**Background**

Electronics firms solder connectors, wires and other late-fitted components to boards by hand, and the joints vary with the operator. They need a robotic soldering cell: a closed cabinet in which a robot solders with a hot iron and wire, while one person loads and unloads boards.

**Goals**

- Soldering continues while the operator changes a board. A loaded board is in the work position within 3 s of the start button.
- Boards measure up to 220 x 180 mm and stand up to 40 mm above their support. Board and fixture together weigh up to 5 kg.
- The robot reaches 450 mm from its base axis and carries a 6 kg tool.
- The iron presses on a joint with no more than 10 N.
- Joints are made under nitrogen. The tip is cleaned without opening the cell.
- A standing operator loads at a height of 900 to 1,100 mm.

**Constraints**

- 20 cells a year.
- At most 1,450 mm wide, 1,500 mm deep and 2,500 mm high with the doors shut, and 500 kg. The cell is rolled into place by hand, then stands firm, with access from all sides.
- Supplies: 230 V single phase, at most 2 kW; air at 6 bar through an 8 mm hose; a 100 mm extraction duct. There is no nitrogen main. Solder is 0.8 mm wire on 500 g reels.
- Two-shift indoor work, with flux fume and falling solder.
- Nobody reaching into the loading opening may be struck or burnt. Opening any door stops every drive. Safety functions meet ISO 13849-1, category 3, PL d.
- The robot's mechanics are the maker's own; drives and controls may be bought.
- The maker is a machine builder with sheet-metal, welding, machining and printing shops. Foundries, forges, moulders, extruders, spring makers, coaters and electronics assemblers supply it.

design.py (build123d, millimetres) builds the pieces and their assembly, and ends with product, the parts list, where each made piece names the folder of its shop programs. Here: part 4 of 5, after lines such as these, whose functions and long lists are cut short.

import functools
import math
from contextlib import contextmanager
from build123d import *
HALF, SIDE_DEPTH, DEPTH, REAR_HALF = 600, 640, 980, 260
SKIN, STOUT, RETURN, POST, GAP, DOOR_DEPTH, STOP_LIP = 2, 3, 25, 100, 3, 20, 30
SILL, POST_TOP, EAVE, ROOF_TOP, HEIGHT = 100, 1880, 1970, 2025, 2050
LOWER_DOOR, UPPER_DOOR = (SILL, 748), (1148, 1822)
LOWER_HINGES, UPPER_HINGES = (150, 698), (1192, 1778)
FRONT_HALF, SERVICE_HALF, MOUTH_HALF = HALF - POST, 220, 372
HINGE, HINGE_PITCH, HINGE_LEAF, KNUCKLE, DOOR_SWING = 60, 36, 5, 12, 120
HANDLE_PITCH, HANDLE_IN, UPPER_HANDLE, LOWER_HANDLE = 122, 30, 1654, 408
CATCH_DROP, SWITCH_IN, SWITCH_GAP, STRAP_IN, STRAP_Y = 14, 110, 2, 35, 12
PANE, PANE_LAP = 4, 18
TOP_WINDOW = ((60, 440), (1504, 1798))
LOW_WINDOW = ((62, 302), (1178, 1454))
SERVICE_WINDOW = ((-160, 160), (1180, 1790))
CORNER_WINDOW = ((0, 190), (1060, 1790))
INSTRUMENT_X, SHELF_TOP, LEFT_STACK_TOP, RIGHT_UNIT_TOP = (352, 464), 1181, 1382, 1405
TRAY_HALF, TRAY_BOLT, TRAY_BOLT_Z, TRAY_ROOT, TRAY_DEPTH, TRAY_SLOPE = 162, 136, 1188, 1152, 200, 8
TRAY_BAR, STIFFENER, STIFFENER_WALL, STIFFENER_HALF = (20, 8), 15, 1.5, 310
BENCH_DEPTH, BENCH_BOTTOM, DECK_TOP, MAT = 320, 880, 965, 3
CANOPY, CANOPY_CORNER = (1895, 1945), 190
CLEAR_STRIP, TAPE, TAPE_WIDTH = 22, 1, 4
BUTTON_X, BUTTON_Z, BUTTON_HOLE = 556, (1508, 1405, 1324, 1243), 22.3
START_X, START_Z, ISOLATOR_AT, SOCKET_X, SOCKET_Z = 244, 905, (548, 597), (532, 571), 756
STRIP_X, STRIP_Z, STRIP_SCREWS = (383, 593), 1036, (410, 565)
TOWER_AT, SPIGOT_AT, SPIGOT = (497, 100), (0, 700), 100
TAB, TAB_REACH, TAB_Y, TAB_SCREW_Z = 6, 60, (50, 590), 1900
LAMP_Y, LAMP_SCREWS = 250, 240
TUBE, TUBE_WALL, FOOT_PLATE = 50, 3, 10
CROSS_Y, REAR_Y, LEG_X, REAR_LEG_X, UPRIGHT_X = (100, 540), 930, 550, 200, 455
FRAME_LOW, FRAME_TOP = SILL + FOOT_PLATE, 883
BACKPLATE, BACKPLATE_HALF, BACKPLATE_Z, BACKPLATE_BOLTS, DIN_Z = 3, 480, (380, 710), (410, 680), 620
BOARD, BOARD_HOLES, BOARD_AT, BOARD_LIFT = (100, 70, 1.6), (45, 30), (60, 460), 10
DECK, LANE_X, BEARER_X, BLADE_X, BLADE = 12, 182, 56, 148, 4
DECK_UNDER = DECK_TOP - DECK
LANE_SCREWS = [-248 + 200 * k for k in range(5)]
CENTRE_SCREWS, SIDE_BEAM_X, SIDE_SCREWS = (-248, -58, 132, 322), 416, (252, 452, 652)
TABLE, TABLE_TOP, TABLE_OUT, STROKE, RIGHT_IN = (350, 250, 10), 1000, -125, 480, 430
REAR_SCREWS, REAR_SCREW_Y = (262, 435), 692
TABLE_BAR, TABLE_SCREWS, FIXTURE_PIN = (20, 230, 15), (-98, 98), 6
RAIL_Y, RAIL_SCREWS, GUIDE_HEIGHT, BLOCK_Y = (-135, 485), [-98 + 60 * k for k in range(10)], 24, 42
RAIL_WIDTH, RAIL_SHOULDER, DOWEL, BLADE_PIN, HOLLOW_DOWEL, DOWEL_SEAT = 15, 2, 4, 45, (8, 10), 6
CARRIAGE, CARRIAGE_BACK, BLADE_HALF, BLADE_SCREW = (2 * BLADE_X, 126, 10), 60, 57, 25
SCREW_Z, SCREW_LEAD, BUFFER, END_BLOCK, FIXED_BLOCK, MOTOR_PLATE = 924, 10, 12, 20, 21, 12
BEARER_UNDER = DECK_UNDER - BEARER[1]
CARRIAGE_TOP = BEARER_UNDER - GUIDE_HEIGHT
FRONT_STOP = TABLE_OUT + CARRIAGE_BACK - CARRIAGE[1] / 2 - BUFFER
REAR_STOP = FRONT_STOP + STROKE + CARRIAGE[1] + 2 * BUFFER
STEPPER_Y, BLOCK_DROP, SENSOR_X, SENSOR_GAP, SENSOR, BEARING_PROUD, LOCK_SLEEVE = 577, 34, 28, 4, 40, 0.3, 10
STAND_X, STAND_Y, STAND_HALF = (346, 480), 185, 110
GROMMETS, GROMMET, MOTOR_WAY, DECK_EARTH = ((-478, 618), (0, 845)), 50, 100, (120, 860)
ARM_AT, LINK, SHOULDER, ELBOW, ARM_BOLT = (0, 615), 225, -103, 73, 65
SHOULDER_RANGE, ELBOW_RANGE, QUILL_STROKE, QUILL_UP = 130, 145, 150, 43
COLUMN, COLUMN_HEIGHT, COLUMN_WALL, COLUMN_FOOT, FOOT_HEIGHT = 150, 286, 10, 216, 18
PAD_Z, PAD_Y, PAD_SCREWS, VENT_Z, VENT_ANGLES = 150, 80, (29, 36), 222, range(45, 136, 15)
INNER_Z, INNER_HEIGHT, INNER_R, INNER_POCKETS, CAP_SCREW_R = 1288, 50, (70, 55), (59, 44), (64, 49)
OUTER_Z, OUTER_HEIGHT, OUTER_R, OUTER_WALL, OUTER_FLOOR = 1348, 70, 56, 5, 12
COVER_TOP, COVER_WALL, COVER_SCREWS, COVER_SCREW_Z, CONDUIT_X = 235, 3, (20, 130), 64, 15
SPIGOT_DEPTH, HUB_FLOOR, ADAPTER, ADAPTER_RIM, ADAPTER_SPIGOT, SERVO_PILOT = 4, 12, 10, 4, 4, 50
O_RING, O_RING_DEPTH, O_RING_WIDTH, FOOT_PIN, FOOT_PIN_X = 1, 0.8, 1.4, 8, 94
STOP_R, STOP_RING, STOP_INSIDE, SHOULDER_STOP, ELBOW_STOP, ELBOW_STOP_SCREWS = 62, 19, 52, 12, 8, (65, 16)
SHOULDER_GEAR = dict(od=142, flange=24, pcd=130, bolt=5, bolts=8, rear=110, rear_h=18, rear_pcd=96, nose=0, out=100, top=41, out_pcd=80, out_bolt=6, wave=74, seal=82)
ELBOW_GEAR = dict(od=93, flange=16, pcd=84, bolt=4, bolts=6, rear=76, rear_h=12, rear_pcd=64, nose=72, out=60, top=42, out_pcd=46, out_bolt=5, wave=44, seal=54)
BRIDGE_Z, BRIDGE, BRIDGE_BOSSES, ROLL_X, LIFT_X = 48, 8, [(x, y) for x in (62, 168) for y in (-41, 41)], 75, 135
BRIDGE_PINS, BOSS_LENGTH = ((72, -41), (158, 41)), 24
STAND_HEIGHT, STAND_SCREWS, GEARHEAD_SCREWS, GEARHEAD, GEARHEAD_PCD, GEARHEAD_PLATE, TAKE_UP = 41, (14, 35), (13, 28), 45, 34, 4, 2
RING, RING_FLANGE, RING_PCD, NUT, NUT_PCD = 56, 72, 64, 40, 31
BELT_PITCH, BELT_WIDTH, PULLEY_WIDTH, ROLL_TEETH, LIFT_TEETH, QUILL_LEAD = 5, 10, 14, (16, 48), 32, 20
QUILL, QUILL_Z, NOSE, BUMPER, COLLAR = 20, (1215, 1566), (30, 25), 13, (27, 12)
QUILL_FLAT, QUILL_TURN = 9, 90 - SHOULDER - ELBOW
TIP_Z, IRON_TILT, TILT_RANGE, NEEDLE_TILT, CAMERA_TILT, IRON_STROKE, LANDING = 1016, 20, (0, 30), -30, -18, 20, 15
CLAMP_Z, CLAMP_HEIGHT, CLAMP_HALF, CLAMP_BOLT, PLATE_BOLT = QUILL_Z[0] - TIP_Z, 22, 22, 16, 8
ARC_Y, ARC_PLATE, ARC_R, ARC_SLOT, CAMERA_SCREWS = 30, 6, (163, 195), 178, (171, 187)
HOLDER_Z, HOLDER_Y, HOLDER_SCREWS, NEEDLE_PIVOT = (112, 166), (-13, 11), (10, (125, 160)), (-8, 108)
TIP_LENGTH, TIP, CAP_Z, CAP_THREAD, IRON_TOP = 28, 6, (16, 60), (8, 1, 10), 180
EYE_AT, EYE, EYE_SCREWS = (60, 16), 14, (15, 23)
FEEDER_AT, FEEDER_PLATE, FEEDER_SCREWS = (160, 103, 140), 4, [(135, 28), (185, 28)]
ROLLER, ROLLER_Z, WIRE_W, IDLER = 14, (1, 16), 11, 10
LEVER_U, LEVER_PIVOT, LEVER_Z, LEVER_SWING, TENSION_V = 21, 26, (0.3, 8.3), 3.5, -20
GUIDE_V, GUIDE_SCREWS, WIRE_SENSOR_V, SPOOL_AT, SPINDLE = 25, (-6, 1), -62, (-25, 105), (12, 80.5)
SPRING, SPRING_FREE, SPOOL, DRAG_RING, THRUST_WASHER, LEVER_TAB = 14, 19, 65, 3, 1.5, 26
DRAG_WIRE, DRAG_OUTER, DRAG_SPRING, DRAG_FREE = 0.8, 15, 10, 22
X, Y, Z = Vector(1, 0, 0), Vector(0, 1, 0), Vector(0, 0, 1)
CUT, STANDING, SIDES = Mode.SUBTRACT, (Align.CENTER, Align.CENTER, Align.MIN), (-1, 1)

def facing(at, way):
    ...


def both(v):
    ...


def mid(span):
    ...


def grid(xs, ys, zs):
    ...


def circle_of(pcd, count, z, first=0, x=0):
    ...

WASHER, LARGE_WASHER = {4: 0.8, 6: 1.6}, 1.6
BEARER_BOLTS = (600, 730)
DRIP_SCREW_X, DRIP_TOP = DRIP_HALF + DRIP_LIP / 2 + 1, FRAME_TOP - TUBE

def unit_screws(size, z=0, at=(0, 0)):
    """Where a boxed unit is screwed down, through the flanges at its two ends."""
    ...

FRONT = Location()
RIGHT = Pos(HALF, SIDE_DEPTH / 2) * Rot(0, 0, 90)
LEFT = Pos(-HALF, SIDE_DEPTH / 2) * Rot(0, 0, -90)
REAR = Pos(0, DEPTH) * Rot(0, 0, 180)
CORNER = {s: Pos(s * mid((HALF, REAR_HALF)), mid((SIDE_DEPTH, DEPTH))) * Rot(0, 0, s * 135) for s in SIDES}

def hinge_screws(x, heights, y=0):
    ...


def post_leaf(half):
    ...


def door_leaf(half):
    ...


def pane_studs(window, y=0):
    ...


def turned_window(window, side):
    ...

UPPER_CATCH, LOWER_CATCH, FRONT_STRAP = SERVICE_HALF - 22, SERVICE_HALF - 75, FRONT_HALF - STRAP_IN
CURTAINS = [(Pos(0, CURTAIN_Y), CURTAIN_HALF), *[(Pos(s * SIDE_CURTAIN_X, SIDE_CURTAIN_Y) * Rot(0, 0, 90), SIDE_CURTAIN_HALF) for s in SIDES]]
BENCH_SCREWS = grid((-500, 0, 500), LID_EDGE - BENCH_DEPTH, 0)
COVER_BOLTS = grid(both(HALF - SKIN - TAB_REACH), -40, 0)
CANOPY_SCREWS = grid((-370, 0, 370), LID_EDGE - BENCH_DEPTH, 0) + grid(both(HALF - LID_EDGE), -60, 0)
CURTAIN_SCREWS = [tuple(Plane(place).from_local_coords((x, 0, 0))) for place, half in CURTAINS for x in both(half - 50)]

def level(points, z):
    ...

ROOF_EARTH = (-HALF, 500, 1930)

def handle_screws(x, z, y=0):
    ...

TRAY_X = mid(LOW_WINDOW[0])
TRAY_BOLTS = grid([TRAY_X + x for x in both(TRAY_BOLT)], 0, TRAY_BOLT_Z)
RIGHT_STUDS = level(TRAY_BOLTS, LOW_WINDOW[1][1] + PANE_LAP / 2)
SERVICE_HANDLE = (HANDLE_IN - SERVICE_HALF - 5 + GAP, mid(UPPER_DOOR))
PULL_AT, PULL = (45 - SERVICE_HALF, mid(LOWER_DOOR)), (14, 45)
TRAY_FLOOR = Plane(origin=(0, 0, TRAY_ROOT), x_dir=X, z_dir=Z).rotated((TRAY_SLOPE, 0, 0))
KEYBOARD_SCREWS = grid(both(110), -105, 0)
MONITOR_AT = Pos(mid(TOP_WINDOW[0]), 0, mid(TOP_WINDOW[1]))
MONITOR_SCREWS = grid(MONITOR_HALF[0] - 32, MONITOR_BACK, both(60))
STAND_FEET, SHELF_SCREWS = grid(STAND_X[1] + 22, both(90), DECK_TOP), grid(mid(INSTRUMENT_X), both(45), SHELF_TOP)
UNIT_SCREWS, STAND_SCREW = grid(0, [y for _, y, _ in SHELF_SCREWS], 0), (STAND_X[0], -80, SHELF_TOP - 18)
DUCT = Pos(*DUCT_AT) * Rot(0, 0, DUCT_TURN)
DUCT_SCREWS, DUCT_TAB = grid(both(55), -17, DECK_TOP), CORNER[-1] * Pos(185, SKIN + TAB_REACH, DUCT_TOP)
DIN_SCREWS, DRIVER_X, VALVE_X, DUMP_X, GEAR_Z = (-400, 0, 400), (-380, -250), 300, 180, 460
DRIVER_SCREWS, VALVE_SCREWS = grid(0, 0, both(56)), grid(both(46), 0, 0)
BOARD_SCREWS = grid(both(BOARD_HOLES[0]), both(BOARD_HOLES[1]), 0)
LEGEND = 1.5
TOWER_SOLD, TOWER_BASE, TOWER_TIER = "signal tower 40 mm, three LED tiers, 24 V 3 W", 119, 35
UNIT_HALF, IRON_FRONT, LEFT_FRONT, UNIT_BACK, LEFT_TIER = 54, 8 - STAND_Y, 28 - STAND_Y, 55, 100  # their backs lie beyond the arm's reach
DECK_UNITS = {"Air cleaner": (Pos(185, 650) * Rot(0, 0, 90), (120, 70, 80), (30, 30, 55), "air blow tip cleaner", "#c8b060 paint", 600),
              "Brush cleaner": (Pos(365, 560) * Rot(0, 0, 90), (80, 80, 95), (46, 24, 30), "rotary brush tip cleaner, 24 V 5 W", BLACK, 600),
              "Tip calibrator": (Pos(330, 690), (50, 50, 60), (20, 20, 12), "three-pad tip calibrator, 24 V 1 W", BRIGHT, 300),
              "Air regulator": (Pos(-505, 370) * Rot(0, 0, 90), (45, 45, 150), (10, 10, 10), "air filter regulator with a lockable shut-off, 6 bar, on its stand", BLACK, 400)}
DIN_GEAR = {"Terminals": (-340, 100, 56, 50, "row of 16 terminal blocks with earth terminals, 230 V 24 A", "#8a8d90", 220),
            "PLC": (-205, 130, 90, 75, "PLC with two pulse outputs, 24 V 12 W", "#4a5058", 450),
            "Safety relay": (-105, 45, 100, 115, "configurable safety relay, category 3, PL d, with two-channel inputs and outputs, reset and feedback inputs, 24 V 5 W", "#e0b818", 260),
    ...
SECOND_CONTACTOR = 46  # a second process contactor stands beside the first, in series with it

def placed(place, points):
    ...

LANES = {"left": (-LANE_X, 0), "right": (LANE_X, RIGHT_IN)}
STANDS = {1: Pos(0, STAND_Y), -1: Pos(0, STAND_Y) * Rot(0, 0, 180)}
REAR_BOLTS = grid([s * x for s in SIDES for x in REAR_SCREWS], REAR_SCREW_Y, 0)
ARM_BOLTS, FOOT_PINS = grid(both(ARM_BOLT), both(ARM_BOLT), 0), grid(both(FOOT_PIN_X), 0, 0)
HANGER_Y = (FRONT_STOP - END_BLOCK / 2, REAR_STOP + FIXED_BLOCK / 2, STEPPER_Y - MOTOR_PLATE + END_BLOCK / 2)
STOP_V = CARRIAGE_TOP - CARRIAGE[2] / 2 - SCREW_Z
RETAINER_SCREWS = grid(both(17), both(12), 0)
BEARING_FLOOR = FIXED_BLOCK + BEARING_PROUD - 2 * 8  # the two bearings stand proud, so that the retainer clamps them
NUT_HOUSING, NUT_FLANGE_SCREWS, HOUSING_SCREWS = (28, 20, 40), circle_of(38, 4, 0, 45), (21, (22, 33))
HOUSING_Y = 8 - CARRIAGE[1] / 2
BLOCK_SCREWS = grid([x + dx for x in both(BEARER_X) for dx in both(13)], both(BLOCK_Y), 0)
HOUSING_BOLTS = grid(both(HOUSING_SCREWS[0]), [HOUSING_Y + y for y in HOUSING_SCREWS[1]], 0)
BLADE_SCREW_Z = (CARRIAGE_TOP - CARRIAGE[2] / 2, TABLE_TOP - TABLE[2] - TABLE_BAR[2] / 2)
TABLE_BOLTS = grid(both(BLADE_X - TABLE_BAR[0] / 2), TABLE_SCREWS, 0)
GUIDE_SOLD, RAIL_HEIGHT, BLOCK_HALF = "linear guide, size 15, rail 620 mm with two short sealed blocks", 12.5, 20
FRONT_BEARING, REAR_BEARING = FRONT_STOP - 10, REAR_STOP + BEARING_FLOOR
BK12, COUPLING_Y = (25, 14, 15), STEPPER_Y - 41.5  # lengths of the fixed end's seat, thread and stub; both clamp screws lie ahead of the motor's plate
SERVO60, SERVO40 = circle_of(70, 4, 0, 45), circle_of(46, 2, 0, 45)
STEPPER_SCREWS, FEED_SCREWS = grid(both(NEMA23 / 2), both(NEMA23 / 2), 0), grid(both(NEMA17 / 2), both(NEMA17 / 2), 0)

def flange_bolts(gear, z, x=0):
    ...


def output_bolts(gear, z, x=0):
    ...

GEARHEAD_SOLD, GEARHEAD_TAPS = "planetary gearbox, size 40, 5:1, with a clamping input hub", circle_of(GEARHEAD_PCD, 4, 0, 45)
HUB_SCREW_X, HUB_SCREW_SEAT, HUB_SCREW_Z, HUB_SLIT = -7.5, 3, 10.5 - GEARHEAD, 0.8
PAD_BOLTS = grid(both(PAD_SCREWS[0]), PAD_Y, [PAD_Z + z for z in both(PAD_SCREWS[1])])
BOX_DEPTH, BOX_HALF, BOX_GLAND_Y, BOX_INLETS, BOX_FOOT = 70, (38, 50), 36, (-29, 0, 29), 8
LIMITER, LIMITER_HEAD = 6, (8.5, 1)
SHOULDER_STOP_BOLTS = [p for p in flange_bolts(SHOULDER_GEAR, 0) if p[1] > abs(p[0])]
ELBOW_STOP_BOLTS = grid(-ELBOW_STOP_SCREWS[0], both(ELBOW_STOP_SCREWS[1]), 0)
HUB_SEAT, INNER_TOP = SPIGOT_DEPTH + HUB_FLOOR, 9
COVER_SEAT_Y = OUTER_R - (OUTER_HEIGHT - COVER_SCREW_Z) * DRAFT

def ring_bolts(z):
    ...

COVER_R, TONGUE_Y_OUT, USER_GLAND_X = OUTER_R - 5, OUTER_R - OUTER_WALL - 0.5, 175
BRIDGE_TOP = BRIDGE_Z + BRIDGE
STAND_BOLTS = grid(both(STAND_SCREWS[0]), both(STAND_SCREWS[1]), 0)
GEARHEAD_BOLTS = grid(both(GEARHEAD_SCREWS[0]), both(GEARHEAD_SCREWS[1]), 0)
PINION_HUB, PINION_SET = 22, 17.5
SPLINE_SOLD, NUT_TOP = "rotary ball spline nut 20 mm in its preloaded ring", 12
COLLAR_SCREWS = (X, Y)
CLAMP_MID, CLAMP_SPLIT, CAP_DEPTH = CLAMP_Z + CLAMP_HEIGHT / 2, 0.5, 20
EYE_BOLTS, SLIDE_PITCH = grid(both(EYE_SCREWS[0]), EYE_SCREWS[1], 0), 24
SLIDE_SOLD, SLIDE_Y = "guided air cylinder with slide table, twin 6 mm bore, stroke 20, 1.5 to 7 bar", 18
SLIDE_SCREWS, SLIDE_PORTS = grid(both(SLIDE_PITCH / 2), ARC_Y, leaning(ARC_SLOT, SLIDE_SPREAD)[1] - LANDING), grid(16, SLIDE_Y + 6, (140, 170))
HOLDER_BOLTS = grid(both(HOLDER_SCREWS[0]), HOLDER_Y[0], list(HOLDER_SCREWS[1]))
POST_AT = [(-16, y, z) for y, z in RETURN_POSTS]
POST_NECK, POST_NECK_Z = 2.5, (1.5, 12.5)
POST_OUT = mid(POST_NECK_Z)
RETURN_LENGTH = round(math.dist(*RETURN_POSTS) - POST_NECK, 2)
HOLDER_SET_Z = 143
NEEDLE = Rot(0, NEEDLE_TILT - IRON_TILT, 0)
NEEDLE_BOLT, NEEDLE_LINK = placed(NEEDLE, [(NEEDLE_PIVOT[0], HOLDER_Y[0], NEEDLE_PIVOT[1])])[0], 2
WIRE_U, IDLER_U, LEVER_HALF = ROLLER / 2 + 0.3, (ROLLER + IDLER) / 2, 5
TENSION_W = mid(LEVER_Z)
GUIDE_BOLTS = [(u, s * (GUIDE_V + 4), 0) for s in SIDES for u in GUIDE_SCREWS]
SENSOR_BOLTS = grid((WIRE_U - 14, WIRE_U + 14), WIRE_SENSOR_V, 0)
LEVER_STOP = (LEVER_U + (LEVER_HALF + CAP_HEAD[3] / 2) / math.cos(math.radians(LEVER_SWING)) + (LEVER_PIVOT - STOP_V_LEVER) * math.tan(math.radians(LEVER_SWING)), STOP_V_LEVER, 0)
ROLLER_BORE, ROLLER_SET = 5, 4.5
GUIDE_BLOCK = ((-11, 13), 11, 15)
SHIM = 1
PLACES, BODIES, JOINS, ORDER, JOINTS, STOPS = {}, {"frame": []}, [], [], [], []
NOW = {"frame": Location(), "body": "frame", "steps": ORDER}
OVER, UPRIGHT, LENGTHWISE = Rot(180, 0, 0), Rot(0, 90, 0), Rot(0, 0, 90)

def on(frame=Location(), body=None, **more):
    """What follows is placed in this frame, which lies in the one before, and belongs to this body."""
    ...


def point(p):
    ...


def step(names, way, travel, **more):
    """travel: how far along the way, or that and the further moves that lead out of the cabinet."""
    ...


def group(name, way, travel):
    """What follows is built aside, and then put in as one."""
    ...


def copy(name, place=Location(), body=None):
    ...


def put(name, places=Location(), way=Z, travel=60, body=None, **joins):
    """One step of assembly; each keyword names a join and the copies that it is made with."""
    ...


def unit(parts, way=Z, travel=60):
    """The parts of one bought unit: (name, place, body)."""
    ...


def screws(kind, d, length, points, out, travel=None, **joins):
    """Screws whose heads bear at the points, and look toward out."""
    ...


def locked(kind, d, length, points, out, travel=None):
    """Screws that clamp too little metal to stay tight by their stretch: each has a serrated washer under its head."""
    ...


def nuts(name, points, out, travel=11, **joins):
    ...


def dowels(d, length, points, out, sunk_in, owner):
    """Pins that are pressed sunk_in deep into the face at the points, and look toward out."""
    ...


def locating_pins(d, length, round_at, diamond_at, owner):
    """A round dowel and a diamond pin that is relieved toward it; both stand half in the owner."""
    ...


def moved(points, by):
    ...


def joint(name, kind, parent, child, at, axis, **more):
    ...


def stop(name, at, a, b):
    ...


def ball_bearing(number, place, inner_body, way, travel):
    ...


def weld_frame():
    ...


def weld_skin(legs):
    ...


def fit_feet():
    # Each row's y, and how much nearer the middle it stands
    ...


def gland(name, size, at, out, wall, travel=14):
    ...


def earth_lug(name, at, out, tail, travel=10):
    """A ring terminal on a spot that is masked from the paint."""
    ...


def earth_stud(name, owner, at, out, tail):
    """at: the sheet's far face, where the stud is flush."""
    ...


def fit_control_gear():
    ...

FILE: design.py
def fit_backplate():
    face = CROSS_Y[1] - TUBE / 2 - BACKPLATE
    with on(Pos(0, face)):
        with group("backplate", -Y, 600):
            put("Backplate")
            din = put("DIN rail", Pos(0, 0, DIN_Z), -Y)
            locked("Dome screw", 3, 6, grid(DIN_SCREWS, -1, DIN_Z), -Y)
            for name, (x, *_) in DIN_GEAR.items():
                put(name, Pos(x, 0, DIN_Z), -Y, 20, snap=din)
            put("Process contactor", Pos(DIN_GEAR["Process contactor"][0] + SECOND_CONTACTOR, 0, DIN_Z), -Y, 20, snap=din)
            for name, x, bolts in [*(("Stepper driver", x, DRIVER_SCREWS) for x in DRIVER_X), ("Valve block", VALVE_X, VALVE_SCREWS), ("Dump valve", DUMP_X, VALVE_SCREWS)]:
                put(name, Pos(x, 0, GEAR_Z), -Y)
                screws("Cap screw", 3, 8, moved(bolts, Vector(x, -3, GEAR_Z)), -Y)
            with on(Pos(BOARD_AT[0], 0, BOARD_AT[1]) * Rot(90, 0, 0)):
                put("Board spacer", [Pos(*p) for p in BOARD_SCREWS], Z, 10)
                put("Driver board", Pos(0, 0, BOARD_LIFT))
                screws("Cap screw", 3, 6, level(BOARD_SCREWS, BOARD_LIFT + BOARD[2]), Z)
        for x in both(UPRIGHT_X):
            screws("Cap screw", 6, 12, grid(x, BACKPLATE + TUBE_WALL, BACKPLATE_BOLTS), Y, (70, X * -x, Y * 600))
        nuts("Nut M6", grid(both(UPRIGHT_X), 0, BACKPLATE_BOLTS), -Y)


COUPLES, DRIVES = [], []


def drive(name, by, rated, peak, speed, brake=False, **more):
    DRIVES.append({"joint": name, "by": list(by), "rated": rated, "peak": peak, "speed": speed, "brake": brake, **more})


def across_lane(y):
    return Plane(origin=(0, y, SCREW_Z), x_dir=-X, z_dir=Y).location


def build_lane(side, travelled):
    table, shaft, name = f"{side} table", f"{side} screw", f"{side} shuttle"
    table_y = TABLE_OUT + travelled
    y = table_y + CARRIAGE_BACK
    for x in both(BEARER_X):
        with group(f"{side} {'first' if x < 0 else 'second'} guide", -Z, 60):
            bearer = put("Rail bearer", Pos(x, 0, DECK_UNDER))
            if x < 0:
                nuts("Hollow dowel", grid(x, HANGER_Y, BEARER_UNDER + HOLLOW_DOWEL[1] / 2), -Z, press=bearer)
            _, *blocks = unit([("Guide rail", Pos(x, 0, BEARER_UNDER)), *(("Guide block", Pos(x, y + dy, BEARER_UNDER), table) for dy in both(BLOCK_Y))], -Z)
            covered = {hole: (label, y + dy) for hole in RAIL_SCREWS for label, dy in zip(blocks, both(BLOCK_Y)) if abs(hole - y - dy) < BLOCK_HALF + 4}
            screws("Cap screw", 4, 16, grid(x, [hole for hole in RAIL_SCREWS if hole not in covered], BEARER_UNDER - 7), -Z)
            for hole, (label, middle) in covered.items():
                screws("Cap screw", 4, 16, [(x, hole, BEARER_UNDER - 7)], -Z)
                NOW["steps"][-1]["aside"] = {label: [0, hole - middle + BLOCK_HALF + 6, 0]}
        # The first guide is the lane's datum; the second's screws are tightened only once the carriage, run from end to end, has drawn it parallel
        screws("Dome screw", 8, 25, grid(x, LANE_SCREWS, DECK_TOP), Z)
    nut_at = Plane(origin=(0, y + HOUSING_Y, SCREW_Z), x_dir=X, z_dir=-Y).location
    with group(f"{side} drive", -Z, 80):
        screw, nut = unit([("Ball screw", across_lane(0), shaft), ("Ball nut", nut_at, table)])
        with on(nut_at, table):
            put("Nut housing", way=-Z, travel=700)
            screws("Cap screw", 5, 20, level(NUT_FLANGE_SCREWS, 10), Z)
        ball_bearing("6000", across_lane(FRONT_BEARING - 8), shaft, -Y, 20)
        put("Circlip", across_lane(FRONT_BEARING - 9.05), -Y, 5, shaft, snap=screw)
        buffers = []
        with on(across_lane(FRONT_STOP - END_BLOCK)):
            put("Front bearing block", way=-Z)
        with on(across_lane(REAR_STOP)):
            put("Rear bearing block", travel=80)
            for z in (BEARING_FLOOR, BEARING_FLOOR + 8):
                ball_bearing("6001", Pos(0, 0, z), shaft, Z, 70)
            with on(Pos(0, 0, FIXED_BLOCK + BEARING_PROUD)):
                put("Lock sleeve", body=shaft)
                put("Bearing retainer")
                screws("Dome screw", 4, 12, level(RETAINER_SCREWS, STOUT), Z)
                put("Lock nut", Pos(0, 0, LOCK_SLEEVE), body=shaft)
        for face, out, thickness in ((FRONT_STOP, Y, END_BLOCK), (REAR_STOP, -Y, FIXED_BLOCK)):
            buffers.append(put("Buffer", facing((SENSOR_X, face, SCREW_Z + STOP_V), out), out, 12))
            put("Lane sensor", facing((-SENSOR_X, face, SCREW_Z + STOP_V), out), out, 35)
            nuts("Thin nut M8", [Vector(-SENSOR_X, face, SCREW_Z + STOP_V) - out * thickness], -out, 14)
        coupling = put("Coupling", across_lane(COUPLING_Y), Y, 20, shaft, clamp=screw)
        with group(f"{side} stepper", Y, 30):
            put("Stepper plate", across_lane(STEPPER_Y - MOTOR_PLATE))
            with on(across_lane(STEPPER_Y) * OVER):
                case, rotor = unit([("Shuttle motor",), ("Shuttle rotor", Location(), shaft)], -Z)
                screws("Cap screw", 4, 16, level(STEPPER_SCREWS, -6), -Z)
        JOINS.append([coupling, rotor, "clamp"])
    # Bearing blocks and motor plate sit on the datum bearer's hollow dowels; the bellows coupling takes what offset is left
    screws("Cap screw", 5, 55, grid(both(BEARER_X), HANGER_Y, SCREW_Z - BLOCK_DROP), -Z)

    def fix_blade(s, z, owner):
        """The blade is set level on its screws; then its dowel holes are reamed through both pieces, and pinned."""
        screws("Dome screw", 5, 16, grid(s * (BLADE_X + BLADE), both(BLADE_SCREW), z), X * s)
        dowels(DOWEL, 12, grid(s * (BLADE_X + BLADE), both(BLADE_PIN), z), X * s, 12, owner)

    with on(Pos(0, y), table):
        with group(f"{side} carriage", -Z, 120):
            carriage = put("Carriage", Pos(0, 0, CARRIAGE_TOP))
            for s in SIDES:
                put("Blade", Pos(s * (BLADE_X + BLADE / 2)), X * s, 20)
                fix_blade(s, BLADE_SCREW_Z[0], carriage)
        screws("Cap screw", 4, 16, level(BLOCK_SCREWS, CARRIAGE_TOP - CARRIAGE[2]), -Z)
        screws("Cap screw", 5, 20, level(HOUSING_BOLTS, CARRIAGE_TOP - CARRIAGE[2]), -Z)
        for s in SIDES:
            bar = put("Table bar", Pos(s * (BLADE_X - TABLE_BAR[0] / 2), -CARRIAGE_BACK, BLADE_SCREW_Z[1]) * Rot(0, 90 - 90 * s, 0))
            fix_blade(s, BLADE_SCREW_Z[1], bar)
        put("Table", Pos(0, -CARRIAGE_BACK, TABLE_TOP))
        screws("Sunk screw", 5, 20, moved(TABLE_BOLTS, Vector(0, -CARRIAGE_BACK, TABLE_TOP)), Z)
    joint(name, "slide", "frame", table, (0, y, SCREW_Z), Y, range=[-travelled, STROKE - travelled])
    joint(shaft, "hinge", "frame", shaft, (0, REAR_STOP, SCREW_Z), Y)
    for at, buffer in zip((-travelled, STROKE - travelled), buffers):
        stop(name, at, carriage, buffer)
    COUPLES.append({"follows": shaft, "drive": name, "ratio": -360 / SCREW_LEAD, "between": [screw, nut], "unit": True})
    drive(name, (case, rotor), 400, 680, 250)


def fit_deck():
    under = FRAME_TOP - TUBE_WALL
    put("Arm beam", [Pos(x, 0, DECK_UNDER) for x in both(ARM_BOLT)])
    locked("Cap screw", 8, 20, grid(both(ARM_BOLT), BEARER_BOLTS, under), -Z, 200)
    with group("deck", Z, 1100):
        deck = put("Deck", Pos(0, 0, DECK_TOP))
        put("Deck grommet", [Pos(*at, DECK_TOP) for at in GROMMETS], Z, 20, snap=deck)
        earth_lug("deck", (*DECK_EARTH, DECK_UNDER), -Z, -Y)
        screws("Cap screw", 4, 10, [(*DECK_EARTH, DECK_UNDER - 1)], -Z)
        for side, (x, travelled) in LANES.items():
            with on(Pos(x)):
                build_lane(side, travelled)
        put("Centre beam", Pos(0, 0, DECK_UNDER), -Z)
        put("Side beam", [Pos(x, 0, DECK_UNDER) for x in both(SIDE_BEAM_X)], -Z)
        put("Rear beam", [Pos(0, REAR_SCREW_Y, DECK_UNDER) * Rot(0, 0, turn) for turn in (0, 180)], -Z)
        screws("Dome screw", 8, 25, level(grid(0, CENTRE_SCREWS, 0) + grid(both(SIDE_BEAM_X), SIDE_SCREWS, 0) + REAR_BOLTS, DECK_TOP), Z)
        locating_pins(FOOT_PIN, 24, *placed(Pos(*ARM_AT, DECK_TOP), FOOT_PINS), deck)
    locked("Cap screw", 8, 20, grid((-SIDE_BEAM_X, 0, SIDE_BEAM_X), CROSS_Y[0], under), -Z, 200)
    for x in (-SIDE_BEAM_X, 0, SIDE_BEAM_X):
        locked("Cap screw", 8, 20, [(x, CROSS_Y[1], under)], -Z, (200, Y * 60 - X * x))
    put("Drip tray", way=-Z, travel=(130, Y * -900))
    for y in CROSS_Y:
        locked("Dome screw", 4, 8, grid(both(DRIP_SCREW_X), y, DRIP_TOP - SKIN), -Z, (150, Y * -(y + 400)))


INNER = Pos(*ARM_AT, INNER_Z) * Rot(0, 0, SHOULDER)
OUTER = INNER * Pos(LINK, 0, OUTER_Z - INNER_Z) * Rot(0, 0, ELBOW)
QUILL_AT = (OUTER * Pos(LINK)).position
HEAD = Pos(QUILL_AT.X, QUILL_AT.Y, TIP_Z)
RAISED = Rot(0, IRON_TILT, 0) * Pos(0, 0, LANDING)
IRON = HEAD * RAISED
FEEDER = OUTER * Plane(origin=FEEDER_AT, x_dir=-X, z_dir=Y).location


def geared_joint(name, gear, turn, output_body, ratio, bolt_down=lambda: None):
    """Reducer, adapter and motor, in the reducer's frame."""
    rotor_body, back = f"{name.lower()} rotor", -gear["rear_h"]
    _, flexspline, wave = unit([(f"{name} reducer",), (f"{name} flexspline", Rot(0, 0, turn), output_body), (f"{name} wave generator", Location(), rotor_body)], -Z)
    bolt_down()
    with on(Pos(0, 0, back) * OVER):
        put(f"O-ring {gear['seal']}", Pos(0, 0, -O_RING_DEPTH / 2))
        put(f"{name} adapter")
        screws("Sunk screw", 4, 16, circle_of(gear["rear_pcd"], 4, ADAPTER), Z)
        put(f"O-ring {SERVO_PILOT}", Pos(0, 0, ADAPTER - O_RING_DEPTH / 2))
    with on(Pos(0, 0, back - ADAPTER)):
        by = unit([(f"{name} motor",), (f"{name} rotor", Location(), rotor_body)], -Z)
        screws("Cap screw", 5, 14, level(SERVO60, -6), -Z)
        with on(body=rotor_body):
            screws("Cap screw", 5, 16, [(0, 0, 36)], Z)
    put("Sealing cap", Pos(0, 0, gear["top"]), Z, 20, output_body, press=flexspline)
    joint(rotor_body, "hinge", NOW["body"], rotor_body, (0, 0, 0), Z)
    COUPLES.append({"follows": rotor_body, "drive": name.lower(), "ratio": ratio, "between": [wave, flexspline], "unit": True})
    return by


def stop_screw():
    """Under a link, in the link's frame."""
    screw = screws("Cap screw", 8, 12, [(STOP_R, 0, 0)], -Z)[0]
    return put("Stop ring", facing((STOP_R, 0, 0), -Z), -Z, 12, press=screw)


def limited(name, parent, child, at, ends, ring, sector_copy, **more):
    joint(name, "hinge", parent, child, at, Z, range=list(ends), **more)
    for end in ends:
        stop(name, end, ring, sector_copy)


def build_base():
    with on(Pos(*ARM_AT, DECK_TOP)):
        put("Column")
        with on(Pos(0, 0, COLUMN_HEIGHT)):
            with group("shoulder drive", Z, 160):
                drive("shoulder", geared_joint("Shoulder", SHOULDER_GEAR, SHOULDER, "inner link", -80), 70, 210, 375)
            flange = SHOULDER_GEAR["flange"]
            screws("Dome screw", 5, 35, level([p for p in flange_bolts(SHOULDER_GEAR, 0) if p not in SHOULDER_STOP_BOLTS], flange), Z)
            shoulder_stop = put("Shoulder stop", Pos(0, 0, flange))
            screws("Sunk screw", 5, 45, level(SHOULDER_STOP_BOLTS, flange + SHOULDER_STOP), Z)
        with on(Pos(0, PAD_Y, PAD_Z)), group("connector box", Y, 30):
            box = put("Connector box")
            nuts("Box sleeve", grid(both(PAD_SCREWS[0]), 0, both(PAD_SCREWS[1])), Y, BOX_DEPTH + 2, press=box)
            for z in BOX_INLETS:
                gland("Gland", 20, (0, BOX_DEPTH, z), Y, 3, 10)
            gland("Conduit gland", 32, (0, BOX_GLAND_Y, BOX_HALF[1]), Z, 3, 10)
        screws("Cap screw", 4, 16, moved(PAD_BOLTS, Y * (BOX_FOOT + LIMITER_HEAD[1])), Y)
    return shoulder_stop


def rotary_nut_pulley(name, body, z):
    with on(Pos(LINK, 0, z + NUT_TOP), body):
        pulley = put(name, travel=200)
        screws("Sunk screw", 3, 20, circle_of(NUT_PCD, 6, PULLEY_WIDTH), Z)
    return pulley


def pinion(name, body, at, flat, length):
    with on(at, body):
        label = put(name, way=-Z, travel=30)
        screws("Set screw", 4, length, [(flat + length, 0, PINION_SET)], X)
    return label


def build_outer_link():
    link = put("Outer link")
    ring = stop_screw()
    gear = ELBOW_GEAR
    with on(Pos(0, 0, OUTER_FLOOR + gear["flange"]) * OVER):
        by = geared_joint("Elbow", gear, ELBOW, "inner link", -50, lambda: screws("Cap screw", 4, 25, flange_bolts(gear, 0), -Z))
        drive("elbow", by, 22, 56, 675)
    unit([("Spline ring", Pos(LINK, 0, OUTER_FLOOR)), ("Spline nut", Pos(LINK, 0, OUTER_FLOOR) * Rot(0, 0, QUILL_TURN), "spline nut")], Z, 110)
    screws("Cap screw", 4, 16, ring_bolts(OUTER_FLOOR + 7), Z)
    roll_pulley = rotary_nut_pulley("Roll pulley", "spline nut", OUTER_FLOOR)
    roll_belt = put("Roll belt", Pos(0, 0, OUTER_FLOOR + NUT_TOP), Z, 120)
    locating_pins(DOWEL, 12, *[(x, y, BRIDGE_Z) for x, y in reversed(BRIDGE_PINS)], link)
    put("Bridge", Pos(0, 0, BRIDGE_TOP))
    screws("Cap screw", 4, 16, [(x, y, BRIDGE_TOP) for x, y in BRIDGE_BOSSES], Z)
    with on(Pos(ROLL_X, 0, BRIDGE_TOP)):
        with group("roll motor", Z, 60):
            put("Gearhead plate")
            with on(Pos(0, 0, GEARHEAD_PLATE) * OVER):
                _, carrier, sun = unit([("Roll gearhead",), ("Roll carrier", Location(), "roll pinion"), ("Roll sun", Location(), "roll rotor")], -Z)
                screws("Sunk screw", 4, 10, level(GEARHEAD_TAPS, GEARHEAD_PLATE), Z)
                roll_motor = unit([("Roll motor", Pos(0, 0, -GEARHEAD)), ("Roll rotor", Pos(0, 0, -GEARHEAD), "roll rotor")], -Z)
                screws("Cap screw", 4, 14, level(SERVO40, -GEARHEAD - 6), -Z)
                with on(body="roll rotor"):
                    screws("Cap screw", 3, 10, [(HUB_SCREW_X, HUB_SCREW_SEAT, HUB_SCREW_Z)], Y, 30)
                JOINS.append([roll_motor[1], sun, "clamp"])  # the shaft slides into the slit hub, which is drawn shut through the hole in the case
            roll_pinion = pinion("Roll pinion", "roll pinion", Pos(0, 0, OUTER_FLOOR + NUT_TOP - BRIDGE_TOP), 4.5, 5)
        nuts("Washer M4", level(GEARHEAD_BOLTS, GEARHEAD_PLATE), Z)
        screws("Cap screw", 4, 12, level(GEARHEAD_BOLTS, GEARHEAD_PLATE + WASHER[4]), Z)
    _, lift_nut, quill = unit([("Lift ring", Pos(LINK, 0, BRIDGE_TOP)), ("Lift nut", Pos(LINK, 0, BRIDGE_TOP), "lift nut"), ("Quill", Pos(LINK, 0, QUILL_Z[0] - OUTER_Z) * Rot(0, 0, QUILL_TURN), "quill")], Z, 230)
    screws("Cap screw", 4, 14, ring_bolts(BRIDGE_TOP + 7), Z)
    lift_pulley = rotary_nut_pulley("Lift pulley", "lift nut", BRIDGE_TOP)
    with on(Pos(LIFT_X, 0, BRIDGE_TOP + STAND_HEIGHT)):
        with group("lift motor", Z, 170):
            put("Motor stand")
            with on(OVER):
                lift_motor = unit([("Lift motor",), ("Lift rotor", Location(), "lift rotor")], -Z)
                screws("Cap screw", 4, 12, level(SERVO40, -6), -Z)
            lift_pinion = pinion("Lift pinion", "lift rotor", Pos(0, 0, NUT_TOP - STAND_HEIGHT), 3.5, 6)
            # The slack belt is hung on the pinion first, and comes down over the quill and its pulley with the motor
            lift_belt = copy("Lift belt", Pos(-LIFT_X, 0, NUT_TOP - STAND_HEIGHT))
            step([lift_belt], None, 0, in_place="wound")
        nuts("Large washer", STAND_BOLTS, Z)
        screws("Cap screw", 4, 50, level(STAND_BOLTS, LARGE_WASHER), Z)
    down = QUILL_STROKE - QUILL_UP
    for z, way, at, meets in ((-NOSE[1] - QUILL_UP, -Z, QUILL_UP, "Spline nut-1"), (BRIDGE_TOP + NUT_TOP + PULLEY_WIDTH + down, Z, -down, lift_pulley)):
        with on(facing((LINK, 0, z), way), "quill"):
            stop("lift", at, put("Bumper", travel=70, press=quill), meets)
            if way == Z:
                put("Clamp collar", Pos(0, 0, BUMPER), clamp=quill)
            else:
                put("Stop collar", Pos(0, 0, BUMPER))
                for out in COLLAR_SCREWS:
                    screws("Set screw", 4, 4, [out * (QUILL / 2 + 4) + Z * (BUMPER + COLLAR[1] / 2)], out)
    with group("arm cover", Z, 170):
        cover = put("Arm cover")
        for s in SIDES:
            nuts("Insert M4", grid(COVER_SCREWS, s * TONGUE_Y_OUT, COVER_SCREW_Z), Y * s, press=cover)  # melted in
        for name, size, x in (("Conduit gland", 32, CONDUIT_X), ("Line gland", 25, USER_GLAND_X)):
            gland(name, size, (x, 0, COVER_TOP), Z, COVER_WALL)
    for s in SIDES:
        screws("Sunk screw", 4, 12, grid(COVER_SCREWS, s * (COVER_SEAT_Y + 0.1), COVER_SCREW_Z), Y * s)
    # The arm's whole range; with this head the controller keeps to 180 either way, which gives every approach and which the head's lines follow
    joint("roll", "hinge", "outer link", "spline nut", (LINK, 0, OUTER_FLOOR), Z, range=[-360, 360])
    # The arm's whole stroke; in this cell the controller ends it at the work, since the tip would meet a table 30 down
    joint("lift", "slide", "spline nut", "quill", (LINK, 0, 0), Z, range=[-down, QUILL_UP])
    for body, x in (("roll pinion", ROLL_X), ("roll rotor", ROLL_X), ("lift nut", LINK), ("lift rotor", LIFT_X)):
        joint(body, "hinge", "outer link", body, (x, 0, BRIDGE_TOP), Z)
    # To hold its height, the lift nut turns with the roll as well; a couple has one driver
    COUPLES.extend([{"follows": "roll pinion", "drive": "roll", "between": [roll_pinion, roll_pulley], "belt": roll_belt},
                    {"follows": "roll rotor", "drive": "roll pinion", "ratio": 5, "between": [sun, carrier], "unit": True},
                    {"follows": "lift nut", "drive": "lift", "ratio": -360 / QUILL_LEAD, "between": [lift_nut, quill], "unit": True},
                    {"follows": "lift rotor", "drive": "lift nut", "between": [lift_pinion, lift_pulley], "belt": lift_belt}])
    drive("roll", roll_motor, 4.2, 12, 1900, True)
    drive("lift", lift_motor, 90, 270, 1850, True, **{"with": "roll"})
    return ring


SPRINGS = []


def build_feeder():
    bracket = put("Feeder bracket")
    put("Stud M6x16", Pos(*SPOOL_AT, -FEEDER_PLATE), -Z, 18, press=bracket)
    by = unit([("Feed motor", Pos(0, 0, -FEEDER_PLATE)), ("Feed rotor", Pos(0, 0, -FEEDER_PLATE), "feed roller")], -Z, 30)
    screws("Sunk screw", 3, 8, FEED_SCREWS, Z)
    with on(body="feed roller"):
        roller = put("Feed roller")
        screws("Set screw", 3, 5, [(ROLLER / 2, 0, ROLLER_SET)], X)
    put("Inlet guide", Pos(0, GUIDE_V))
    put("Outlet guide", Pos(0, -GUIDE_V))
    screws("Cap screw", 3, 18, level(GUIDE_BOLTS, GUIDE_BLOCK[2]), Z)
    idler_z = WIRE_W - 2
    with on(body="pinch lever"):
        lever = put("Pinch lever")
        _, idler = unit([("Inner ring 623", Pos(IDLER_U, 0, idler_z)), ("Outer ring 623", Pos(IDLER_U, 0, idler_z), "idler")])
        screws("Cap screw", 3, 12, [(IDLER_U, 0, idler_z + 4)], Z)
    put("Lever pivot", Pos(LEVER_U, LEVER_PIVOT))
    catch = screws("Cap screw", 3, 5, [LEVER_STOP], Z)[0]
    ends = [(LEVER_U + LEVER_HALF + u, TENSION_V, TENSION_W) for u in (0, SPRING)]
    spring = put("Pinch spring", facing(ends[0], X), X, 20)
    screws("Cap screw", 3, 40, ends[1:], X)
    put("Wire sensor", Pos(0, WIRE_SENSOR_V))
    screws("Cap screw", 3, 6, level(SENSOR_BOLTS, 3), Z)
    with on(Pos(*SPOOL_AT)):
        put("Thrust washer", travel=20)
        spool = put("Spool", Pos(0, 0, THRUST_WASHER), body="spool")
        with group("spindle", Z, 90):
            spindle = put("Spool spindle")
            seat_z = SPINDLE[1] - DRAG_SPRING
            put("Drag spring", Pos(0, 0, seat_z), -Z, 85)
            put("Shim ring", Pos(0, 0, seat_z - SHIM), -Z, 80)
            drag = put("Drag ring", Pos(0, 0, seat_z - SHIM - DRAG_RING), -Z, 80, press=spindle)  # its grip keeps spring and shim on the spindle
    joint("spool", "hinge", "outer link", "spool", (*SPOOL_AT, 0), Z, holds_by=[drag, spool])
    joint("feed", "hinge", "outer link", "feed roller", (0, 0, 0), Z)
    joint("pinch", "hinge", "outer link", "pinch lever", (LEVER_U, LEVER_PIVOT, 0), Z, range=[0, LEVER_SWING])
    joint("idler", "hinge", "pinch lever", "idler", (IDLER_U, 0, WIRE_W), Z)
    stop("pinch", 0, idler, roller)
    stop("pinch", LEVER_SWING, lever, catch)
    SPRINGS.append({"copy": spring, "from": ["pinch lever", point(ends[0])], "to": ["outer link", point(ends[1])]})
    COUPLES.append({"follows": "idler", "drive": "feed", "between": [idler, roller], "friction": True})
    drive("feed", by, 0.2, 0.28, 410)

def build_head():
    with group("head", Y, 60):
        plate = put("Arc plate", Pos(0, ARC_Y))
        clamp = put("Head clamp", Pos(0, 0, CLAMP_MID), -Y)
        screws("Cap screw", 5, 16, grid(both(PLATE_BOLT), ARC_Y + ARC_PLATE, CLAMP_MID), Y)
        with on(Rot(0, CAMERA_TILT, 0)):
            put("Camera", way=-Y)
            screws("Cap screw", 3, 10, grid(0, ARC_Y + ARC_PLATE, CAMERA_SCREWS), Y)
        with on(RAISED, "tilt"):
            by = unit([("Air slide",), ("Slide table", Location(), "iron")], -Y)
            nuts("Washer M4", moved(SLIDE_SCREWS, Y * ARC_PLATE), Y)
            tilt_screws = screws("Cap screw", 4, 14, moved(SLIDE_SCREWS, Y * (ARC_PLATE + WASHER[4])), Y)
            with on(body="iron"):
                put("Iron holder", way=-Y)
                put("Needle link", Pos(0, HOLDER_Y[0]), -Y)
                screws("Cap screw", 3, 30, [(x, y - NEEDLE_LINK * (z == HOLDER_SCREWS[1][0]), z) for x, y, z in HOLDER_BOLTS], -Y)
                put("Iron", travel=170)
                screws("Set screw", 4, 8, [(0, HOLDER_Y[0], HOLDER_SET_Z)], -Y)
                put("Tip", way=-Z, travel=10)
                put("Nitrogen cap", Pos(0, 0, CAP_Z[0]), -Z, 65)
                with on(NEEDLE):
                    put("Needle clamp", way=Y)
                    screws("Cap screw", 4, 16, [(NEEDLE_PIVOT[0], HOLDER_Y[0] - NEEDLE_LINK, NEEDLE_PIVOT[1])], -Y)
                    put("Needle", travel=115)
                    screws("Set screw", 3, 6, [(0, 8, NEEDLE_PIVOT[1])], Y)
            for body, p in zip(("iron", "tilt"), POST_AT):
                put("Spring post", facing(p, -X), -X, 8, body)
            low, high = (Vector(p) - X * POST_OUT for p in POST_AT)
            along = (high - low).normalized()
            ends = [low + along * (POST_NECK / 2 + length) for length in (0, RETURN_LENGTH)]
            SPRINGS.append({"copy": put("Return spring", facing(ends[0], along), Y * -along.Z + Z * along.Y, 12), "from": ["iron", point(ends[0])], "to": ["tilt", point(ends[1])]})
            joint("tilt", "hinge", "quill", "tilt", (0, ARC_Y, -LANDING), Y, range=[end - IRON_TILT for end in TILT_RANGE], holds_by=[by[0], plate])
            for end, screw in zip(TILT_RANGE, tilt_screws):
                stop("tilt", end - IRON_TILT, screw, plate)
            joint("iron", "slide", "tilt", "iron", (0, SLIDE_Y, 150), -Z, range=[0, IRON_STROKE])
            for at in (0, IRON_STROKE):
                stop("iron", at, *by)
            drive("iron", by, 28, 34, 200)  # at 5 and 6 bar; the valve block's regulator sets the tip's force
        with on(Pos(0, 0, CLAMP_Z + CLAMP_HEIGHT)):
            eye = put("Cable eye")
            locked("Dome screw", 3, 8, level(EYE_BOLTS, SKIN), Z)
            put("Grommet", Pos(*EYE_AT, SKIN), Z, 10, snap=eye)
    put("Clamp cap", Pos(0, 0, CLAMP_MID), -Y, 20, clamp="Quill-1")
    screws("Cap screw", 5, 30, grid(both(CLAMP_BOLT), -CAP_DEPTH, CLAMP_MID), -Y)
    JOINS.append([clamp, "Quill-1", "clamp"])


def fit_arm():
    with group("arm", Z, 1000):
        shoulder_stop = build_base()
        with on(INNER, "inner link"):
            with group("inner link", Z, 60):
                put("Inner link")
                ring = stop_screw()
                elbow_stop = put("Elbow stop", Pos(LINK, 0, INNER_HEIGHT))
                screws("Sunk screw", 6, 16, placed(Pos(LINK, 0, INNER_HEIGHT + ELBOW_STOP), ELBOW_STOP_BOLTS), Z)
            # The arm gets to the rear stop raised and folded. Otherwise it could meet the walls from about 90 either way: the controller's work zone keeps it off them
            limited("shoulder", "frame", "inner link", (0, 0, 0), [end - SHOULDER - 90 for end in both(SHOULDER_RANGE)], ring, shoulder_stop,
                    after={"lift": QUILL_UP, "elbow": ELBOW_RANGE - 15 - ELBOW})
            screws("Cap screw", 6, 25, output_bolts(SHOULDER_GEAR, HUB_SEAT), Z)
            put("Shoulder cap", Pos(0, 0, INNER_HEIGHT))
            locked("Dome screw", 3, 8, circle_of(2 * CAP_SCREW_R[0], 4, INNER_HEIGHT + 2, 45), Z)
        with on(body="outer link"), group("outer link", Z, 140):
            with on(OUTER):
                ring = build_outer_link()
            with on(FEEDER), group("feeder", Z, 60):
                build_feeder()
            with on(OUTER):
                screws("Dome screw", 5, 16, [(x, y, -FEEDER_PLATE) for x, y in FEEDER_SCREWS], -Z)
        with on(INNER, "inner link"):
            screws("Cap screw", 5, 25, output_bolts(ELBOW_GEAR, INNER_HEIGHT - HUB_SEAT, LINK), -Z)
            put("Elbow cap", Pos(LINK, 0, -2), -Z)
            locked("Dome screw", 3, 8, circle_of(2 * CAP_SCREW_R[1], 4, -2, 45, LINK), -Z)
            limited("elbow", "inner link", "outer link", (LINK, 0, INNER_HEIGHT), [end - ELBOW for end in both(ELBOW_RANGE)], ring, elbow_stop)
        with on(HEAD, "quill"):
            build_head()
    for x, y, _ in ARM_BOLTS:
        screws("Cap screw", 10, 50, [(ARM_AT[0] + x, ARM_AT[1] + y, DECK_TOP + FOOT_HEIGHT)], Z, (220, X * (0.6 * x)))


def fit_deck_units():
    with on(DUCT):
        put("Duct cover", travel=1000)
        locked("Dome screw", 5, 12, moved(DUCT_SCREWS, Z * STOUT), Z, (30, Y * -60, Z * 1000))
    for name, (place, size, *_) in DECK_UNITS.items():
        with on(Pos(0, 0, DECK_TOP) * place):
            put(name, travel=(230, Y * 250) if name == "Air regulator" else 60)  # the regulator lifts over the waist panel, and out through the left side door
            locked("Cap screw", 4, 12, unit_screws(size, 3), Z)
    rockers = [("Iron rocker", Pos(x, IRON_FRONT, z)) for x, z in ((-34, 24), (23, 24), (-34, 64))]
    sets = {1: [("Iron controller",), ("Iron panel",), *rockers], -1: [("Flow controller",), ("Preheat controller", Pos(0, 0, LEFT_TIER)), ("Preheat panel", Pos(0, 0, LEFT_TIER))]}
    for side, place in STANDS.items():
        with group(f"{'right' if side > 0 else 'left'} instruments", Z, 60):
            put("Instrument stand", place)
            with on(place):
                screws("Dome screw", 4, 8, [STAND_SCREW], -X)
            with on(Pos(side * mid(INSTRUMENT_X), STAND_Y, SHELF_TOP)):
                unit(sets[side])
            screws("Cap screw", 4, 10, moved(placed(place, SHELF_SCREWS), Z * -3), -Z)
        locked("Dome screw", 6, 14, moved(placed(place, STAND_FEET), Z * 3), Z)


def glaze(owner, name, studs, place=Location(), travel=15):
    """The nuts lock by themselves, so they needn't crush the pane."""
    put("Stud M4x12", [facing(p, Y) for p in studs], -Y, 14, press=owner)
    put(name, Pos(0, SKIN) * place, Y, travel)
    nuts("Lock nut M4", moved(studs, Y * (SKIN + PANE)), Y, 8)


def panel_device(at, parts, plate="Legend plate", nut="Ring nut"):
    with on(Pos(*at) * Rot(90, 0, 0)):
        if plate:
            put(plate, travel=10)
        unit([(name, Pos(0, 0, LEGEND if plate else 0)) for name in parts], Z, 45)
        put(nut, Pos(0, 0, -SKIN) * OVER, -Z, 40 if nut == "Ring nut" else (24, X * -120))


def fit_controls():
    for z, colour in zip(BUTTON_Z, ("Black", "Yellow", "Yellow", "Black")):
        panel_device((-BUTTON_X, 0, z), ["Button", f"{colour} lens"])
    panel_device((BUTTON_X, 0, BUTTON_Z[0]), ["Emergency stop"], "Stop disc")
    for z, colour in zip(BUTTON_Z[1:], ("Green", "Red", "Black")):
        panel_device((BUTTON_X, 0, z), ["Button", f"{colour} lens"])
    for x in SOCKET_X:
        panel_device((x, 0, SOCKET_Z), ["USB socket"], None)
    panel_device((ISOLATOR_AT[0], 0, ISOLATOR_AT[1]), ["Isolator knob"], None, "Isolator")


def fit_guard_strips():
    for s, turn in zip(SIDES, (Rot(0, 180, 0), Rot())):
        put("Guard strip", Pos(0, 0, STRIP_Z) * turn, -Y, 20)
        screws("Dome screw", 3, 8, grid([s * x for x in STRIP_SCREWS], SKIN, STRIP_Z), Y)


def finish_bench():
    for x in both(START_X):
        panel_device((x, -BENCH_DEPTH, START_Z), ["Button", "Green lens"])
    nuts("Clinch nut M4", level(BENCH_SCREWS, BENCH_BOTTOM + 2 * SKIN), Z, 5, press="Bench-1")
    with on(Pos(0, 0, BENCH_BOTTOM)):
        with group("bench cover", -Z, 90):
            put("Bench cover")
            for (place, half), name in zip(CURTAINS, ("Long", "Short", "Short")):
                put(f"{name} emitter", Pos(0, 0, SKIN) * place)
            screws("Dome screw", 4, 10, CURTAIN_SCREWS, -Z)
        locked("Dome screw", 4, 8, BENCH_SCREWS, -Z)
        locked("Dome screw", 6, 10, COVER_BOLTS, -Z)
    put("Bench mat", Pos(0, 0, DECK_TOP), Z, 10, glue="Bench-1")
    for (place, half), name in zip(CURTAINS, ("Long", "Short", "Short")):
        with on(Pos(0, 0, DECK_TOP) * place):
            tapes = put(f"{name} tape", [Pos(0, y, -MAT) for y in both((CLEAR_STRIP - TAPE_WIDTH) / 2)], Z, 8, glue="Bench-1")
            put(f"{name} strip", travel=8, glue=tapes)


def fit_roof():
    with group("roof", Z, 120):
        roof = put("Roof plate")
        front = last = put("Front eave", way=-Y, weld=roof)
        for name, place, way in (("Right eave", FRONT, X), ("Corner eave", FRONT, X + Y), ("Rear eave", FRONT, Y), ("Corner eave", CORNER[-1] * CORNER[1].inverse(), Y - X), ("Left eave", FRONT, -X)):
            last = put(name, place, way.normalized(), weld=[roof, last])
        JOINS.append([last, front, "weld"])
        put("Weld tab", DUCT_TAB, -Z, 80, weld="Corner eave-2")
        put("Front lintel", way=-Z, weld=front)
        with group("canopy", -Y, 60):
            canopy = put("Canopy", weld=front)
            nuts("Clinch nut M4", level(CANOPY_SCREWS, CANOPY[1] - 2 * SKIN), -Z, 5, press=canopy)
        put("Exhaust spigot", Pos(*SPIGOT_AT, ROOF_TOP), weld=roof)
        earth_stud("roof", last, ROOF_EARTH, X, Y)
        put("Grommet", facing((0, SKIN, mid(CANOPY)), Y), Y, 10, snap=front)
        with on(Pos(0, 0, CANOPY[1])):
            with group("canopy lid", Z, 50):
                put("Canopy lid")
                for (place, half), name in zip(CURTAINS, ("Long", "Short", "Short")):
                    put(f"{name} receiver", Pos(0, 0, -SKIN) * place, -Z)
                screws("Dome screw", 4, 10, CURTAIN_SCREWS, Z)
            locked("Dome screw", 4, 8, CANOPY_SCREWS, Z)
        with on(Pos(*TOWER_AT, ROOF_TOP)):
            names = ("Green tier", "Amber tier", "Red tier", "Tower cap")
            unit([("Tower base",), *((name, Pos(0, 0, TOWER_BASE + k * TOWER_TIER)) for k, name in enumerate(names))])
            put("Ring nut", Pos(0, 0, -SKIN) * OVER, -Z, 25)
        put("Work lamp", Pos(0, LAMP_Y, ROOF_TOP - SKIN), -Z)
        screws("Dome screw", 4, 10, grid(both(LAMP_SCREWS), LAMP_Y, ROOF_TOP), Z)
    for s in SIDES:
        locked("Dome screw", 6, 10, grid(s * HALF, TAB_Y, TAB_SCREW_Z), X * s)
    locked("Dome screw", 6, 10, [DUCT_TAB.position - Z * STOUT], -Z, (150, Y * -300, X * -200))


def handle(x, z):
    put("Handle", Pos(x, 0, z), -Y, 20)
    screws("Dome screw", 6, 14, handle_screws(x, z, SKIN), Y)


STRAPS = []


def hang_door(name, sheet, side, half, zs, hinges, lip, fit, turn=Location()):
    """A door on two hinges at its right (side 1) or left edge; lip: where its catch, guard switch and earth strap sit on the panel above."""
    z, axis, back = zs[1] - CATCH_DROP, side * (half - GAP / 2), DOOR_DEPTH + SKIN
    catch_x, switch_x, strap_x = (side * x for x in lip)
    catch = put("Catch", facing((catch_x, DOOR_DEPTH, z), -Y), -Y, 12)
    nuts("Nut M4", [(catch_x, back, z)], Y, (14, Z * -60))
    if sheet == "Upper service door":
        put("Catch", facing((catch_x, DOOR_DEPTH, zs[0] + CATCH_DROP), -Y), -Y, 12)
        nuts("Nut M4", [(catch_x, back, zs[0] + CATCH_DROP)], Y, (14, Z * 60))
    with group(f"{name} switch", -Y, 35):
        put("Guard switch", facing((switch_x, SKIN + SWITCH_GAP, z), -Y))
        nuts("Thin nut M12", [(switch_x, DOOR_DEPTH, z)], -Y, 20)
    nuts("Thin nut M12", [(switch_x, back, z)], Y, (30, Z * -60))
    screws("Dome screw", 4, 8, [(strap_x, DOOR_DEPTH, z)], -Y)
    earth_lug(f"{name} lip", (strap_x, back, z), Y, -Z, (10, X * 60))
    nuts("Nut M4", [(strap_x, back + 1, z)], Y, (14, Z * -60))
    STRAPS.append((name, point((side * (half - 48), STRAP_Y + 2, mid(zs) + 80)), point((strap_x, back + 50, z - 100))))
    with on(body=name), group(name, -Y, 80):
        door = put(sheet, turn)
        for height in hinges:
            place = Pos(axis, 0, height) * Rot(0, 90 - 90 * side, 0)
            leaves = unit([("Post leaf", place, "frame"), ("Door leaf", place)], -Y, 20)
        earth_stud(name, door, (side * (half - GAP), STRAP_Y, mid(zs)), X * -side, Z)
        screws("Sunk screw", 6, 14, hinge_screws(side * door_leaf(half), hinges, -HINGE_LEAF), -Y)
        nuts("Nut M6", hinge_screws(side * door_leaf(half), hinges, SKIN), Y)
        with on(turn):
            fit(door)
    screws("Sunk screw", 6, 12, hinge_screws(side * post_leaf(half), hinges, -HINGE_LEAF), -Y)
    joint(name, "hinge", "frame", name, (axis, -KNUCKLE / 2, hinges[0]), Z * side, range=[0, DOOR_SWING], holds_by="hand")  # shut, its magnet holds it with 40 N
    stop(name, 0, door, catch)
    stop(name, DOOR_SWING, *leaves)


def fit_left_door(door):
    glaze(door, "Top pane", pane_studs(turned_window(TOP_WINDOW, -1)))
    glaze(door, "Left pane", pane_studs(turned_window(LOW_WINDOW, -1)))
    handle(-HANDLE_IN, UPPER_HANDLE)


def fit_right_door(door):
    bar_back = SKIN + PANE + TRAY_BAR[1]
    put("Stud M4x20", [facing(p, Y) for p in RIGHT_STUDS], -Y, 22, press=door)
    put("Right pane", Pos(0, SKIN), Y, 22)
    put("Tray bar", [Pos(x, SKIN + PANE) for x, _, _ in TRAY_BOLTS], Y, 22)
    nuts("Lock nut M4", moved(RIGHT_STUDS, Y * bar_back), Y, 8)
    handle(HANDLE_IN, UPPER_HANDLE)
    with on(MONITOR_AT):
        unit([("Monitor",), ("Screen",)], -Y)
        for turn in (Rot(), Rot(0, 180, 0)):
            with on(turn):
                put("Monitor clamp", way=Y)
                screws("Cap screw", 4, 10, moved(MONITOR_SCREWS, Y * SKIN), Y)
    with on(Pos(TRAY_X)), group("keyboard", -Y, 30):
        tray = put("Keyboard tray")
        put("Tray cheek", [Pos(x) for x in both(TRAY_HALF - STOUT / 2)], Z, 50, weld=tray)
        with on(TRAY_FLOOR.location):
            put("Keyboard", Pos(0, 0, STOUT))
            screws("Dome screw", 4, 10, KEYBOARD_SCREWS, -Z)
    nuts("Washer M6", moved(TRAY_BOLTS, Y * bar_back), Y)
    screws("Dome screw", 6, 25, moved(TRAY_BOLTS, Y * (bar_back + WASHER[6])), Y)
    nuts("Dome nut M6", moved(TRAY_BOLTS, Y * -STOUT), -Y)


def fit_grip(door):
    put("Door grip", Pos(PULL_AT[0], 0, PULL_AT[1]), -Y, 25, snap=door)


def fit_service_door(door):
    put("Door stiffener", Pos(GAP + SKIN + STIFFENER / 2 - SERVICE_HALF, SKIN + STIFFENER / 2, mid(UPPER_DOOR)) * UPRIGHT, Y, 25, weld=door)
    glaze(door, "Service pane", pane_studs(SERVICE_WINDOW))
    handle(*SERVICE_HANDLE)


def glaze_corners():  # the panes come in from above, before the roof is on
    for s, name in zip(SIDES, ("Left", "Right")):
        with on(CORNER[s]):
            glaze(f"{name} corner wall-1", "Corner pane", pane_studs(turned_window(CORNER_WINDOW, s)), Pos(min(0, s * CORNER_WINDOW[0][1])), (15, Z * 1000))


def hang_doors():
    for name, face, side in (("left side", LEFT, -1), ("right side", RIGHT, 1), ("rear", REAR, -1)):
        with on(face):
            turn = lambda zs: Pos(0, 0, mid(zs)) * Rot(0, 90 - 90 * side, 0) * Pos(0, 0, -mid(zs))
            hang_door(f"upper {name} door", "Upper service door", side, SERVICE_HALF, UPPER_DOOR, UPPER_HINGES, (-UPPER_CATCH, 0, UPPER_CATCH), fit_service_door, turn(UPPER_DOOR))
            hang_door(f"lower {name} door", "Lower service door", side, SERVICE_HALF, LOWER_DOOR, LOWER_HINGES, (-LOWER_CATCH, 0, LOWER_CATCH), fit_grip, turn(LOWER_DOOR))
    for s, name, fit in zip(SIDES, ("left", "right"), (fit_left_door, fit_right_door)):
        lip = (HANDLE_IN, SWITCH_IN, FRONT_STRAP)
        hang_door(f"lower {name} door", f"Lower {name} door", s, FRONT_HALF, LOWER_DOOR, LOWER_HINGES, lip, lambda door: handle(s * HANDLE_IN, LOWER_HANDLE))
        hang_door(f"upper {name} door", f"Upper {name} door", s, FRONT_HALF, UPPER_DOOR, UPPER_HINGES, lip, fit)


weld_skin(weld_frame())
fit_feet()
fit_control_gear()
fit_deck()
fit_backplate()
fit_arm()
fit_guard_strips()
fit_deck_units()
fit_controls()
finish_bench()
glaze_corners()
fit_roof()
hang_doors()
